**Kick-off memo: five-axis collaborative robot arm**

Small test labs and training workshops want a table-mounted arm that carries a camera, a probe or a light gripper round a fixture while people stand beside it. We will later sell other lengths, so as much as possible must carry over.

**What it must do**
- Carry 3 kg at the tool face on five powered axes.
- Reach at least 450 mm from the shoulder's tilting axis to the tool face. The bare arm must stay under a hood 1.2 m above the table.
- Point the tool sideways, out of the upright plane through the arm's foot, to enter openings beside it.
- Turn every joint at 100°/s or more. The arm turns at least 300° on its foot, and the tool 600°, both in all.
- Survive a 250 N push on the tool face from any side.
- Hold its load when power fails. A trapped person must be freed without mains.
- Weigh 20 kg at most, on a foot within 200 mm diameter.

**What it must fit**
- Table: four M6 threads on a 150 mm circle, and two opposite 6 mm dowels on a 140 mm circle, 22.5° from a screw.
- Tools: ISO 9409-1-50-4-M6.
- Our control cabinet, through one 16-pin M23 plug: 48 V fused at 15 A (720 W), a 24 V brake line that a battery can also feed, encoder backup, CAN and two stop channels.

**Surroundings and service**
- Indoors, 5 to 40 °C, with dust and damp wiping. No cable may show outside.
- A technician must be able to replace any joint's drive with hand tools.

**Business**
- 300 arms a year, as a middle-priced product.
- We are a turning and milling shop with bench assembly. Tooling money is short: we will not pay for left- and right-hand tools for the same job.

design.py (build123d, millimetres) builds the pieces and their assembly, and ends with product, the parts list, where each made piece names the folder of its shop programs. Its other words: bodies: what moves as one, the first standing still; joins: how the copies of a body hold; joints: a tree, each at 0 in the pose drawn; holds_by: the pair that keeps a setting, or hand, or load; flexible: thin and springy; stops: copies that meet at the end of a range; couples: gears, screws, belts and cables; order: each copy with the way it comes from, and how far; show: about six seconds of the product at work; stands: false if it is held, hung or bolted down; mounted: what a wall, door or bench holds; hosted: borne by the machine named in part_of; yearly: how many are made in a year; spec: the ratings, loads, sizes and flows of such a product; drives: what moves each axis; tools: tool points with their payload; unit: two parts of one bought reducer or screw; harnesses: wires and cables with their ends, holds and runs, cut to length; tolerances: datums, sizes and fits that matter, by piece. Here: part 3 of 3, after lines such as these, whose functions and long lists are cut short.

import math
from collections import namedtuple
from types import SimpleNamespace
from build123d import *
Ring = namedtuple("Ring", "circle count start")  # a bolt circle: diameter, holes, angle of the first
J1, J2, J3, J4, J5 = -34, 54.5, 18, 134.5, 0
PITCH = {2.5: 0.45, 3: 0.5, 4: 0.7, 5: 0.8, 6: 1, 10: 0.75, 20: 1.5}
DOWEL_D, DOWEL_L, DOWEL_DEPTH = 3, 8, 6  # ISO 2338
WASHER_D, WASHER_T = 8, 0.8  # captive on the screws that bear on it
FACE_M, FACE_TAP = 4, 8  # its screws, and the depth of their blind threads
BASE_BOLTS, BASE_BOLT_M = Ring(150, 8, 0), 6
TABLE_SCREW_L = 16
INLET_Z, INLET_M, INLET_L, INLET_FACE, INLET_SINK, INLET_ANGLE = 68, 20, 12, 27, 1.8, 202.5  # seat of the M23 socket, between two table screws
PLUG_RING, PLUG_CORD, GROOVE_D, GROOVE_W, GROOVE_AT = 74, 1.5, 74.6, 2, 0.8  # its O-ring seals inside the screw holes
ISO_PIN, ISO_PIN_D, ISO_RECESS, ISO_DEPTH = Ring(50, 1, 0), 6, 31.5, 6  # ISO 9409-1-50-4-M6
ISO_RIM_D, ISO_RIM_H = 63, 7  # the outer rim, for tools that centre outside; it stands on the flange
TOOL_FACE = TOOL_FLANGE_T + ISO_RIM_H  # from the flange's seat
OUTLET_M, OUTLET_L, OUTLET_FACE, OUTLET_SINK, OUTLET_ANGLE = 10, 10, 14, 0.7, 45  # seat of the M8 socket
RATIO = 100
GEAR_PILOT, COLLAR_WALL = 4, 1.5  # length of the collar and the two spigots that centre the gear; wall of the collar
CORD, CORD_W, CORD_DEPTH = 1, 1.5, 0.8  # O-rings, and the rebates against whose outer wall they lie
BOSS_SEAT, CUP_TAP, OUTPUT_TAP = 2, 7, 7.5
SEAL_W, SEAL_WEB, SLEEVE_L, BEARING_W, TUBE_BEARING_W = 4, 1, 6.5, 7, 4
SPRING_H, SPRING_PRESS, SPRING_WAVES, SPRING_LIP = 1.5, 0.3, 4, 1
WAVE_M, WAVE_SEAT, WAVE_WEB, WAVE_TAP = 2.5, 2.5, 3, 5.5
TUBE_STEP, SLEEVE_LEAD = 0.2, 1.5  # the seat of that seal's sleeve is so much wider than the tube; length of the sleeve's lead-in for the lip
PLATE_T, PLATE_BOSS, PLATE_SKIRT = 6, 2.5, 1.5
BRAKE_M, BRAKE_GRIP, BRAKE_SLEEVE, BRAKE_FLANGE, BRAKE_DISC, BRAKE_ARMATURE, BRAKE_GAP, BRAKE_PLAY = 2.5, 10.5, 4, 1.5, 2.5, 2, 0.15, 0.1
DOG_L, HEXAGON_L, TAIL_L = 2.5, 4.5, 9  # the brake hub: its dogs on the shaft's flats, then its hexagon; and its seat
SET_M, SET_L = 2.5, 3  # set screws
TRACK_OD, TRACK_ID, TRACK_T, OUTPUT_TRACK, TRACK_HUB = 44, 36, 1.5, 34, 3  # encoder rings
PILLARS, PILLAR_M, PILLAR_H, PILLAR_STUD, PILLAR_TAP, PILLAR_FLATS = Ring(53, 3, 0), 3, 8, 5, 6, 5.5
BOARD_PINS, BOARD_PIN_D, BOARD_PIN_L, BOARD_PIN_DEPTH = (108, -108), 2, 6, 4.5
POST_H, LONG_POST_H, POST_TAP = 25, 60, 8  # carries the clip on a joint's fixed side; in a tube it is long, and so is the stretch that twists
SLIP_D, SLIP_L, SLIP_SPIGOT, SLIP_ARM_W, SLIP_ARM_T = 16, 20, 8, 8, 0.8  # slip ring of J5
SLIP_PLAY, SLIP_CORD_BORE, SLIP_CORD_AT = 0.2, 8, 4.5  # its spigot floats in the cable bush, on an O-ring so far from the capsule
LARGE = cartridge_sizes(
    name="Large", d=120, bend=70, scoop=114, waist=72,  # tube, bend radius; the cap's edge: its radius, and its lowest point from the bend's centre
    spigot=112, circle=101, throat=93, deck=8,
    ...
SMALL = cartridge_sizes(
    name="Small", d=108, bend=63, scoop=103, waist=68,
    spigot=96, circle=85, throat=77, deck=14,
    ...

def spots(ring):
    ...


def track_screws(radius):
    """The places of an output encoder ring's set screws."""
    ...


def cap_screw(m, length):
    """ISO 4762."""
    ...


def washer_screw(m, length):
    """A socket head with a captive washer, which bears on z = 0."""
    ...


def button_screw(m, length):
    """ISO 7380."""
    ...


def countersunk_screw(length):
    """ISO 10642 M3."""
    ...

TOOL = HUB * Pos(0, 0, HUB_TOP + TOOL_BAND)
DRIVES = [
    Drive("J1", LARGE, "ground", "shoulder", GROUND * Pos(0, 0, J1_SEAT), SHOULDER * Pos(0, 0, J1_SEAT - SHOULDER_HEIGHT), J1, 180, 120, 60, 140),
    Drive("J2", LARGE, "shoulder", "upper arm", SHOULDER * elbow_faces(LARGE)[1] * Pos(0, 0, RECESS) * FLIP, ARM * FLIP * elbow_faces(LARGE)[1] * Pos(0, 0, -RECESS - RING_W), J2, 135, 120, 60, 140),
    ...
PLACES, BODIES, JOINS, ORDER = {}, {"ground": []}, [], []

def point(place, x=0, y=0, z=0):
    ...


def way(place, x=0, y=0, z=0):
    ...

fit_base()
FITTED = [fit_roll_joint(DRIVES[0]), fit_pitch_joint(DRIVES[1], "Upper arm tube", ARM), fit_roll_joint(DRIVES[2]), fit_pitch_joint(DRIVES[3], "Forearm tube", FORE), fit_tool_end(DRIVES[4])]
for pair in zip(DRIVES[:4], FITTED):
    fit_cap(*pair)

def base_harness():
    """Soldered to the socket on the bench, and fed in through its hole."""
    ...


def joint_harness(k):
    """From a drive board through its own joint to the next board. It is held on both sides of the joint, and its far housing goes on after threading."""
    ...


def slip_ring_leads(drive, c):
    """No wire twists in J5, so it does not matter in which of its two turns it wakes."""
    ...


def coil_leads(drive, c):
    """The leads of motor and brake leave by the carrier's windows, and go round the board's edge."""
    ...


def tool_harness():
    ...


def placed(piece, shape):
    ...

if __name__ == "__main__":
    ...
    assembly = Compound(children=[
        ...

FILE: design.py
        *placed("Washer screw M4x12", washer_screw(4, 12)),  # Washer screw M4x12
        *placed("Washer screw M4x45", washer_screw(4, 45)),  # Washer screw M4x45
        *placed("Earth screw M4x8", cap_screw(4, 8)),  # Earth screw M4x8
        *placed("Countersunk screw M3x8", countersunk_screw(8)),  # Countersunk screw M3x8
        *placed("Table screw M6x16", button_screw(BASE_BOLT_M, TABLE_SCREW_L)),  # Table screw M6x16
    ])


# ================================================================ the list of pieces
def made(name, material, finish):
    return {name: {"folder": name.lower().replace(" ", "_"), "material": material, "finish": finish}}


def tapped(ring, m, z0, z1):
    return [{"male": False, "d": m, "pitch": PITCH[m], "from": [x, y, z0], "to": [x, y, z1]} for x, y in spots(ring)]


def tapped_across(places, m, length):
    return [{"male": False, "d": m, "pitch": PITCH[m], "from": point(place, z=length), "to": point(place)} for place in places]


def stud(m, length):
    return [{"male": True, "d": m, "pitch": PITCH[m], "from": [0, 0, 0], "to": [0, 0, -length]}]


def unit(name, material, finish, grams, threads=None):
    return {"bought": name, "material": material, "finish": finish, "grams": grams, **({"threads": threads} if threads else {})}


ALLOY, BRIGHT, BLUE, RING_BLUE = "aluminium 6061-T6", "bright aluminium", "#5fa3e0", "#3c78c8"


def sized_pieces(s):
    n, pick = s.name, lambda large, small: large if s is LARGE else small
    gear = f"strain wave reducer, large-bore cup component set {s.gear}, {RATIO} to 1, {pick(67, 24)} N m"
    motor = f"frameless torque motor {s.stator} x {s.stack}, bore {s.rotor_bore}, {s.torque} N m at {s.amps} A without end, {s.peak_torque} N m peak, 48 V"
    race = f"sealed crossed roller bearing for cup gear size {s.gear}, {s.tube} x {s.race_d} x {s.race_w + s.rise}, bolted, static {pick(15.1, 7.5)} kN and {pick(465, 160)} N m of tilt"
    brake = f"spring-applied hollow-shaft brake {pick(1.2, 0.4)} N m, 24 V, {pick(9, 6)} W"
    ball = f"sealed ball bearing {pick(6806, 6805)}-2RZ C3, {s.shaft} x {s.bearing} x {BEARING_W}"
    slim = f"sealed ball bearing {pick(6704, 6702)}-2RS, {s.tube} x {s.tube_bearing} x {TUBE_BEARING_W}"
    top = s.race_w + s.rise
    return {
        **made(f"{n} elbow", "aluminium A356", "polished aluminium"), **made(f"{n} cap", "PC-ABS", f"{BLUE} plastic"), **made(f"{n} cap gasket", "foam", "light grey rubber"),
        **made(f"{n} band", ALLOY, BRIGHT), **made(f"{n} joint ring", "rubber NBR", f"{RING_BLUE} rubber"), **made(f"{n} output bell", "aluminium 7075-T6", "aluminium"),
        **made(f"{n} motor housing", ALLOY, "aluminium"), **made(f"{n} gear housing", ALLOY, "aluminium"), **made(f"{n} brake plate", ALLOY, "aluminium"),
        **made(f"{n} motor shaft", "aluminium 7075-T6", "aluminium"), **made(f"{n} cable tube", "aluminium 7075-T6", "aluminium"), **made(f"{n} encoder hub", ALLOY, "aluminium"),
        **made(f"{n} seal sleeve", "bearing steel 100Cr6", "ground steel"), **made(f"{n} brake hub", "stainless steel 303", "stainless steel"),
        **made(f"{n} tube sleeve", "bearing steel 100Cr6", "ground steel"), **made(f"{n} seal holder", "aluminium 7075-T6", "aluminium"),
        **made(f"{n} cable bush", "acetal (POM)", "white plastic"), **made(f"{n} board carrier", ALLOY, "aluminium"),
        f"{n} circular spline": unit(gear, "ductile iron", "grey steel", pick(190, 70)),
        f"{n} flexspline": unit(gear, "alloy steel", "bright steel", pick(84, 30)),
        f"{n} cup dowel": unit("hardened dowel pin {} m6 x {}, steel, ISO 8734".format(*s.cup_pin), "hardened steel, 60 HRC", "ground steel", pick(0.98, 0.44)),
        f"{n} wave generator": unit(gear, "bearing steel", "bright steel", pick(146, 45)),
        f"{n} output bearing outer ring": unit(race, "bearing steel", "ground steel", pick(230, 122)),
        f"{n} output bearing inner ring": unit(race, "bearing steel", "ground steel", pick(270, 118),
                                               tapped(s.cup_bolts, s.cup_m, BOSS_SEAT, BOSS_SEAT + CUP_TAP) + tapped(s.output_bolts, FACE_M, top, top - OUTPUT_TAP)),
        f"{n} stator": unit(motor, "laminated silicon steel", "steel", pick(164, 68)),
        f"{n} motor windings": unit(motor, "copper, potted", "copper", pick(168, 70)),
        f"{n} rotor": unit(motor, "steel ring with neodymium magnets", "nickel", pick(120, 54)),
        f"{n} brake": unit(brake, "mild steel S235", "zinc steel", pick(250, 128)),
        f"{n} brake lever": unit(brake, "mild steel S235", "zinc steel", pick(6, 5)),
        f"{n} brake disc": unit(brake, "steel disc with linings", "black linings", pick(16, 10)),
        f"{n} shaft bearing outer ring": unit(ball, "bearing steel", "ground steel", pick(15, 13)),
        f"{n} shaft bearing inner ring": unit(ball, "bearing steel", "ground steel", pick(10, 9)),
        f"{n} tube bearing outer ring": unit(slim, "bearing steel", "ground steel", pick(3.7, 2.1)),
        f"{n} tube bearing inner ring": unit(slim, "bearing steel", "ground steel", pick(2.2, 1.4)),
        f"{n} wave spring": {**unit(f"wave washer for bearing preload {s.spring_bore} x {s.bearing} x {s.spring_t}, {pick(130, 75)} N at {SPRING_H} high", "spring steel", "steel", pick(1.6, 0.9)), "flexible": True},
        f"{n} shaft seal": unit(f"rotary shaft seal {s.sleeve} x {s.seal} x {SEAL_W}, NBR", "rubber NBR", "black rubber", pick(3.1, 2.5)),
        f"{n} tube seal": unit(f"rotary shaft seal {s.tube_sleeve} x {s.tube_seal} x {SEAL_W}, NBR", "rubber NBR", "black rubber", pick(2.6, 2.3)),
        f"{n} O-ring": {"bought": f"ORING {s.rebate - 2 * CORD:g}x{CORD}"},
        f"{n} output encoder ring": unit(f"magnetic encoder ring {OUTPUT_TRACK} x {s.tube}, absolute 19 bit, on a set screw hub", "stainless steel with ferrite track", "dark grey", 12,
                                         tapped_across(track_screws(s.tube / 2), SET_M, SET_L)),
    }


def sized_fits(s):
    """The close bands, each as diameter, height and band: a pressed seat is held about its drawn size, and a pilot of the gear or a sliding seat on its loose side."""
    bands = {
        "motor housing": [(s.spline_d, s.deck + GEAR_PILOT / 2, "H6"), (s.bearing, s.front_top - BEARING_W / 2, "H6"), (s.plate_d, s.plate_z + PLATE_T / 2, "H6")],
        "gear housing": [(s.pilot, s.race_z - GEAR_PILOT, "H6")],
        "brake plate": [(s.bearing, s.rear_top - BEARING_W / 2, "H6"), (s.plate_d, s.plate_z + PLATE_T / 2, "h6")],
        "motor shaft": [(s.shaft, s.deck + WAVE_SEAT / 2, "h6"), (s.shaft, s.front_top, "js6"), (s.shaft, s.rear_top - BEARING_W / 2, "js6"), (s.tail, s.tail_end + TAIL_L / 2, "js6")],
        "brake hub": [(s.tail, s.tail_end + TAIL_L / 2, "JS6"), (s.tube_bearing, s.tube_bearing_z + TUBE_BEARING_W / 2, "JS6")],
        "cable tube": [(s.tube + TUBE_STEP, s.tube_sleeve_z + SLEEVE_L / 2, "js6")],
        "seal sleeve": [(s.shaft, SLEEVE_L / 2, "JS5")],
        "tube sleeve": [(s.tube + TUBE_STEP, SLEEVE_L / 2, "JS5")],
    }
    return {f"{s.name} {piece}": {"features": [{"at": [d / 2, 0, z], "size": size} for d, z, size in seats]} for piece, seats in bands.items()}


product = {
    "name": "Modular collaborative robot arm, five axes, 3 kg",
    "yearly": 300,
    "pieces": {
        **made("Base", "aluminium A356", f"{BLUE} paint"), **made("Column", ALLOY, BRIGHT), **made("Upper arm tube", ALLOY, BRIGHT), **made("Forearm tube", ALLOY, BRIGHT),
        **made("Tool hub", ALLOY, BRIGHT), **made("Tool housing", ALLOY, BRIGHT), **made("Tool flange", ALLOY, BRIGHT),
        **made("Tool ring", "rubber NBR", f"{RING_BLUE} rubber"), **made("Tool seal", "rubber NBR", "black rubber"),
        **made("Drive board", "FR4", "green"), **made("Tool board", "FR4", "green"), **made("Heat pad", "silicone", "grey rubber"),
        **sized_pieces(LARGE), **sized_pieces(SMALL),
        "Motor encoder ring": unit(f"magnetic encoder ring {TRACK_OD} x {TRACK_ID}, absolute 18 bit", "stainless steel with ferrite track", "dark grey", 5),
        "Encoder read head": unit("off-axis magnetic encoder read head, absolute, SPI, 3.3 V", "moulded epoxy", "black plastic", 0.3),
        "Multi-turn read head": unit("off-axis magnetic encoder read head, absolute, SPI, 3.3 V, with a 16 bit turn counter that runs on 10 uA from a 3.6 V backup", "moulded epoxy", "black plastic", 0.3),
        **{name: unit(f"male-female hexagon standoff M3 x {height} + {PILLAR_STUD}, 5.5 across flats, steel", "free-cutting steel 11SMnPb30", "zinc steel", grams,
                      stud(PILLAR_M, PILLAR_STUD) + tapped(Ring(0, 1, 0), PILLAR_M, height, height - thread))
           for name, height, thread, grams in (("Pillar", PILLAR_H, PILLAR_TAP, 1.6), ("Clip post", POST_H, POST_TAP, 5), ("Long clip post", LONG_POST_H, POST_TAP, 12))},
        **{name: unit(f"capsule slip ring {SLIP_D} x {SLIP_L} with torque arm and grooved spigot, 4 ways, gold contacts, 2 A, 240 V", "moulded plastic with gold contacts", "black plastic", grams)
           for name, grams in (("Slip ring", 8), ("Slip ring rotor", 3))},
        "Slip ring O-ring": {"bought": f"ORING {SLIP_CORD_BORE}x{CORD}"},
        "Cable clip": {**unit("nylon P-clip 4 mm, 10 wide, M3, black", "pa6", "black plastic", 0.6), "flexible": True},
        "Base socket": unit("circular connector M23, 16 pins, panel, screw-in, 160 V, 8 A", "brass, nickel plated", "nickel", 42, stud(INLET_M, INLET_L)),
        "Tool socket": unit("circular connector M8 A, 8 pins, panel, screw-in, 30 V, 1.5 A", "brass, nickel plated", "nickel", 6, stud(OUTLET_M, OUTLET_L)),
        "Flange O-ring": {"bought": f"ORING {PLUG_RING}x{PLUG_CORD}"},
        "Dowel": {"bought": f"ISO2338 {DOWEL_D}x{DOWEL_L}"},
        "Board dowel": {"bought": f"ISO2338 {BOARD_PIN_D}x{BOARD_PIN_L}"},
        "Set screw M2.5x3": {"bought": "ISO4026 M2.5x3"},
        **{f"Washer screw M4x{length}": unit(f"socket cap screw M4 x {length} with captive hardened washer {WASHER_D} x {WASHER_T}, class 12.9", "alloy steel", "blackened steel", grams,
                                             stud(FACE_M, length - WASHER_T)) for length, grams in ((12, 2.2), (45, 5.2))},
        **{name: {"bought": "ISO4762 " + name.split()[-1]} for name in PLACES if name.startswith(("Screw", "Earth screw"))},
        "Countersunk screw M3x8": {"bought": "ISO10642 M3x8"},
        "Table screw M6x16": {"bought": "ISO7380 M6x16", "finish": "zinc steel", "hosted": True},
    },
    "tolerances": {**sized_fits(LARGE), **sized_fits(SMALL),
                   "Tool flange": {"features": [{"at": [*axis, TOOL_FACE - ISO_DEPTH / 2], "d": d, "size": size}  # ISO 9409-1: rim, recess and pin hole
                                                for axis, d, size in (((0, 0), ISO_RIM_D, "h8"), ((0, 0), ISO_RECESS, "H7"), (spots(ISO_PIN)[0], ISO_PIN_D, "H7"))]}},
    "bodies": BODIES,
    # Screws are class 12.9 and set with threadlocker, but for the earth and table screws; dowels are m6 in H7 and set with retaining compound, listed as pressed
    # The M4 screws between an output bell and its bearing are tightened to 6 kN, with 4.2 N m
    # The clamped faces that bound the grease (shaft, wave generator and seal holder; cable tube, cup and output bearing) are wetted with anaerobic flange sealant
    "joins": JOINS,

    "joints": [
        *[{"name": d.name, "type": "hinge", "on": d.on, "moves": d.moves, "at": point(d.seat, z=d.size.race_z + d.size.race_w / 2), "axis": way(d.seat, z=1), "range": [-d.limit - d.pose, d.limit - d.pose]} for d in DRIVES],
        *[{"name": d.name + " rotor", "type": "hinge", "on": d.on, "moves": d.name + " rotor", "at": point(d.seat, z=d.size.wall_z), "axis": way(d.seat, z=1)} for d in DRIVES],
        *[{"name": d.name + " release", "type": "hinge", "on": d.on, "moves": d.name + " release", "at": point(d.seat, z=d.size.plate_z - BRAKE_FLANGE - BRAKE_DISC / 2), "axis": way(d.seat, z=1),
           "range": [-d.size.lever_swing, d.size.lever_swing], "holds_by": [c.lever, c.brake]} for d, c in zip(DRIVES, FITTED) if c.lever]],
    "stops": [{"joint": d.name + " release", "at": side * d.size.lever_swing, "between": [c.lever, c.carrier]} for d, c in zip(DRIVES, FITTED) if c.lever for side in (1, -1)],
    "couples": [{"follows": d.name + " rotor", "drive": d.name, "ratio": -RATIO, "between": [c.wave, c.cup], "unit": True} for d, c in zip(DRIVES, FITTED)],
    "drives": [{"joint": d.name, "by": [c.stator, c.rotor], "rated": d.rated, "peak": d.peak, "speed": d.speed, "brake": True} for d, c in zip(DRIVES, FITTED)],
    "tools": [{"on": "Tool flange-1", "at": point(TOOL, z=TOOL_FACE), "payload_kg": 3}],
    "harnesses": [base_harness(), *map(joint_harness, range(len(DRIVES) - 1)), *slip_ring_leads(DRIVES[-1], FITTED[-1]), *[h for pair in zip(DRIVES, FITTED) for h in coil_leads(*pair)], tool_harness()],
    "order": ORDER,
    "show": [
        {"move": {"J2": 30, "J3": -J3, "J4": 39}, "seconds": 0.9},
        {"move": {"J2": -15, "J3": -J3, "J4": -6}, "seconds": 0.8},
        {"move": {"J1": -100, "J5": 180}, "seconds": 1.3},
        {"move": {"J2": 30, "J4": 39}, "seconds": 0.8},
        {"move": {"J1": -50, "J2": -35, "J3": 70, "J4": 165, "J5": 0}, "seconds": 1.3},
        {"move": {"J1": 0, "J2": 0, "J3": 0, "J4": 0, "J5": 0}, "seconds": 1.3}],
    "stands": False,
    "mounted": ["Base-1", *[name for name in BODIES["ground"] if name.startswith("Table screw")]],
    "spec": {"grams": 15000, "volts": 48, "watts": 720, "mates": [["Tool flange-1", "PCD 50"], ["Base-1", "PCD 150"]],
             "loads": [*[{"on": "Tool flange-1", "newtons": 250, "way": push, "at": point(TOOL, z=TOOL_FACE)} for push in ([0, 0, -1], [1, 0, 0])],
                       *[{"joint": d.name, "newton_metres": d.peak} for d in DRIVES]]},
}
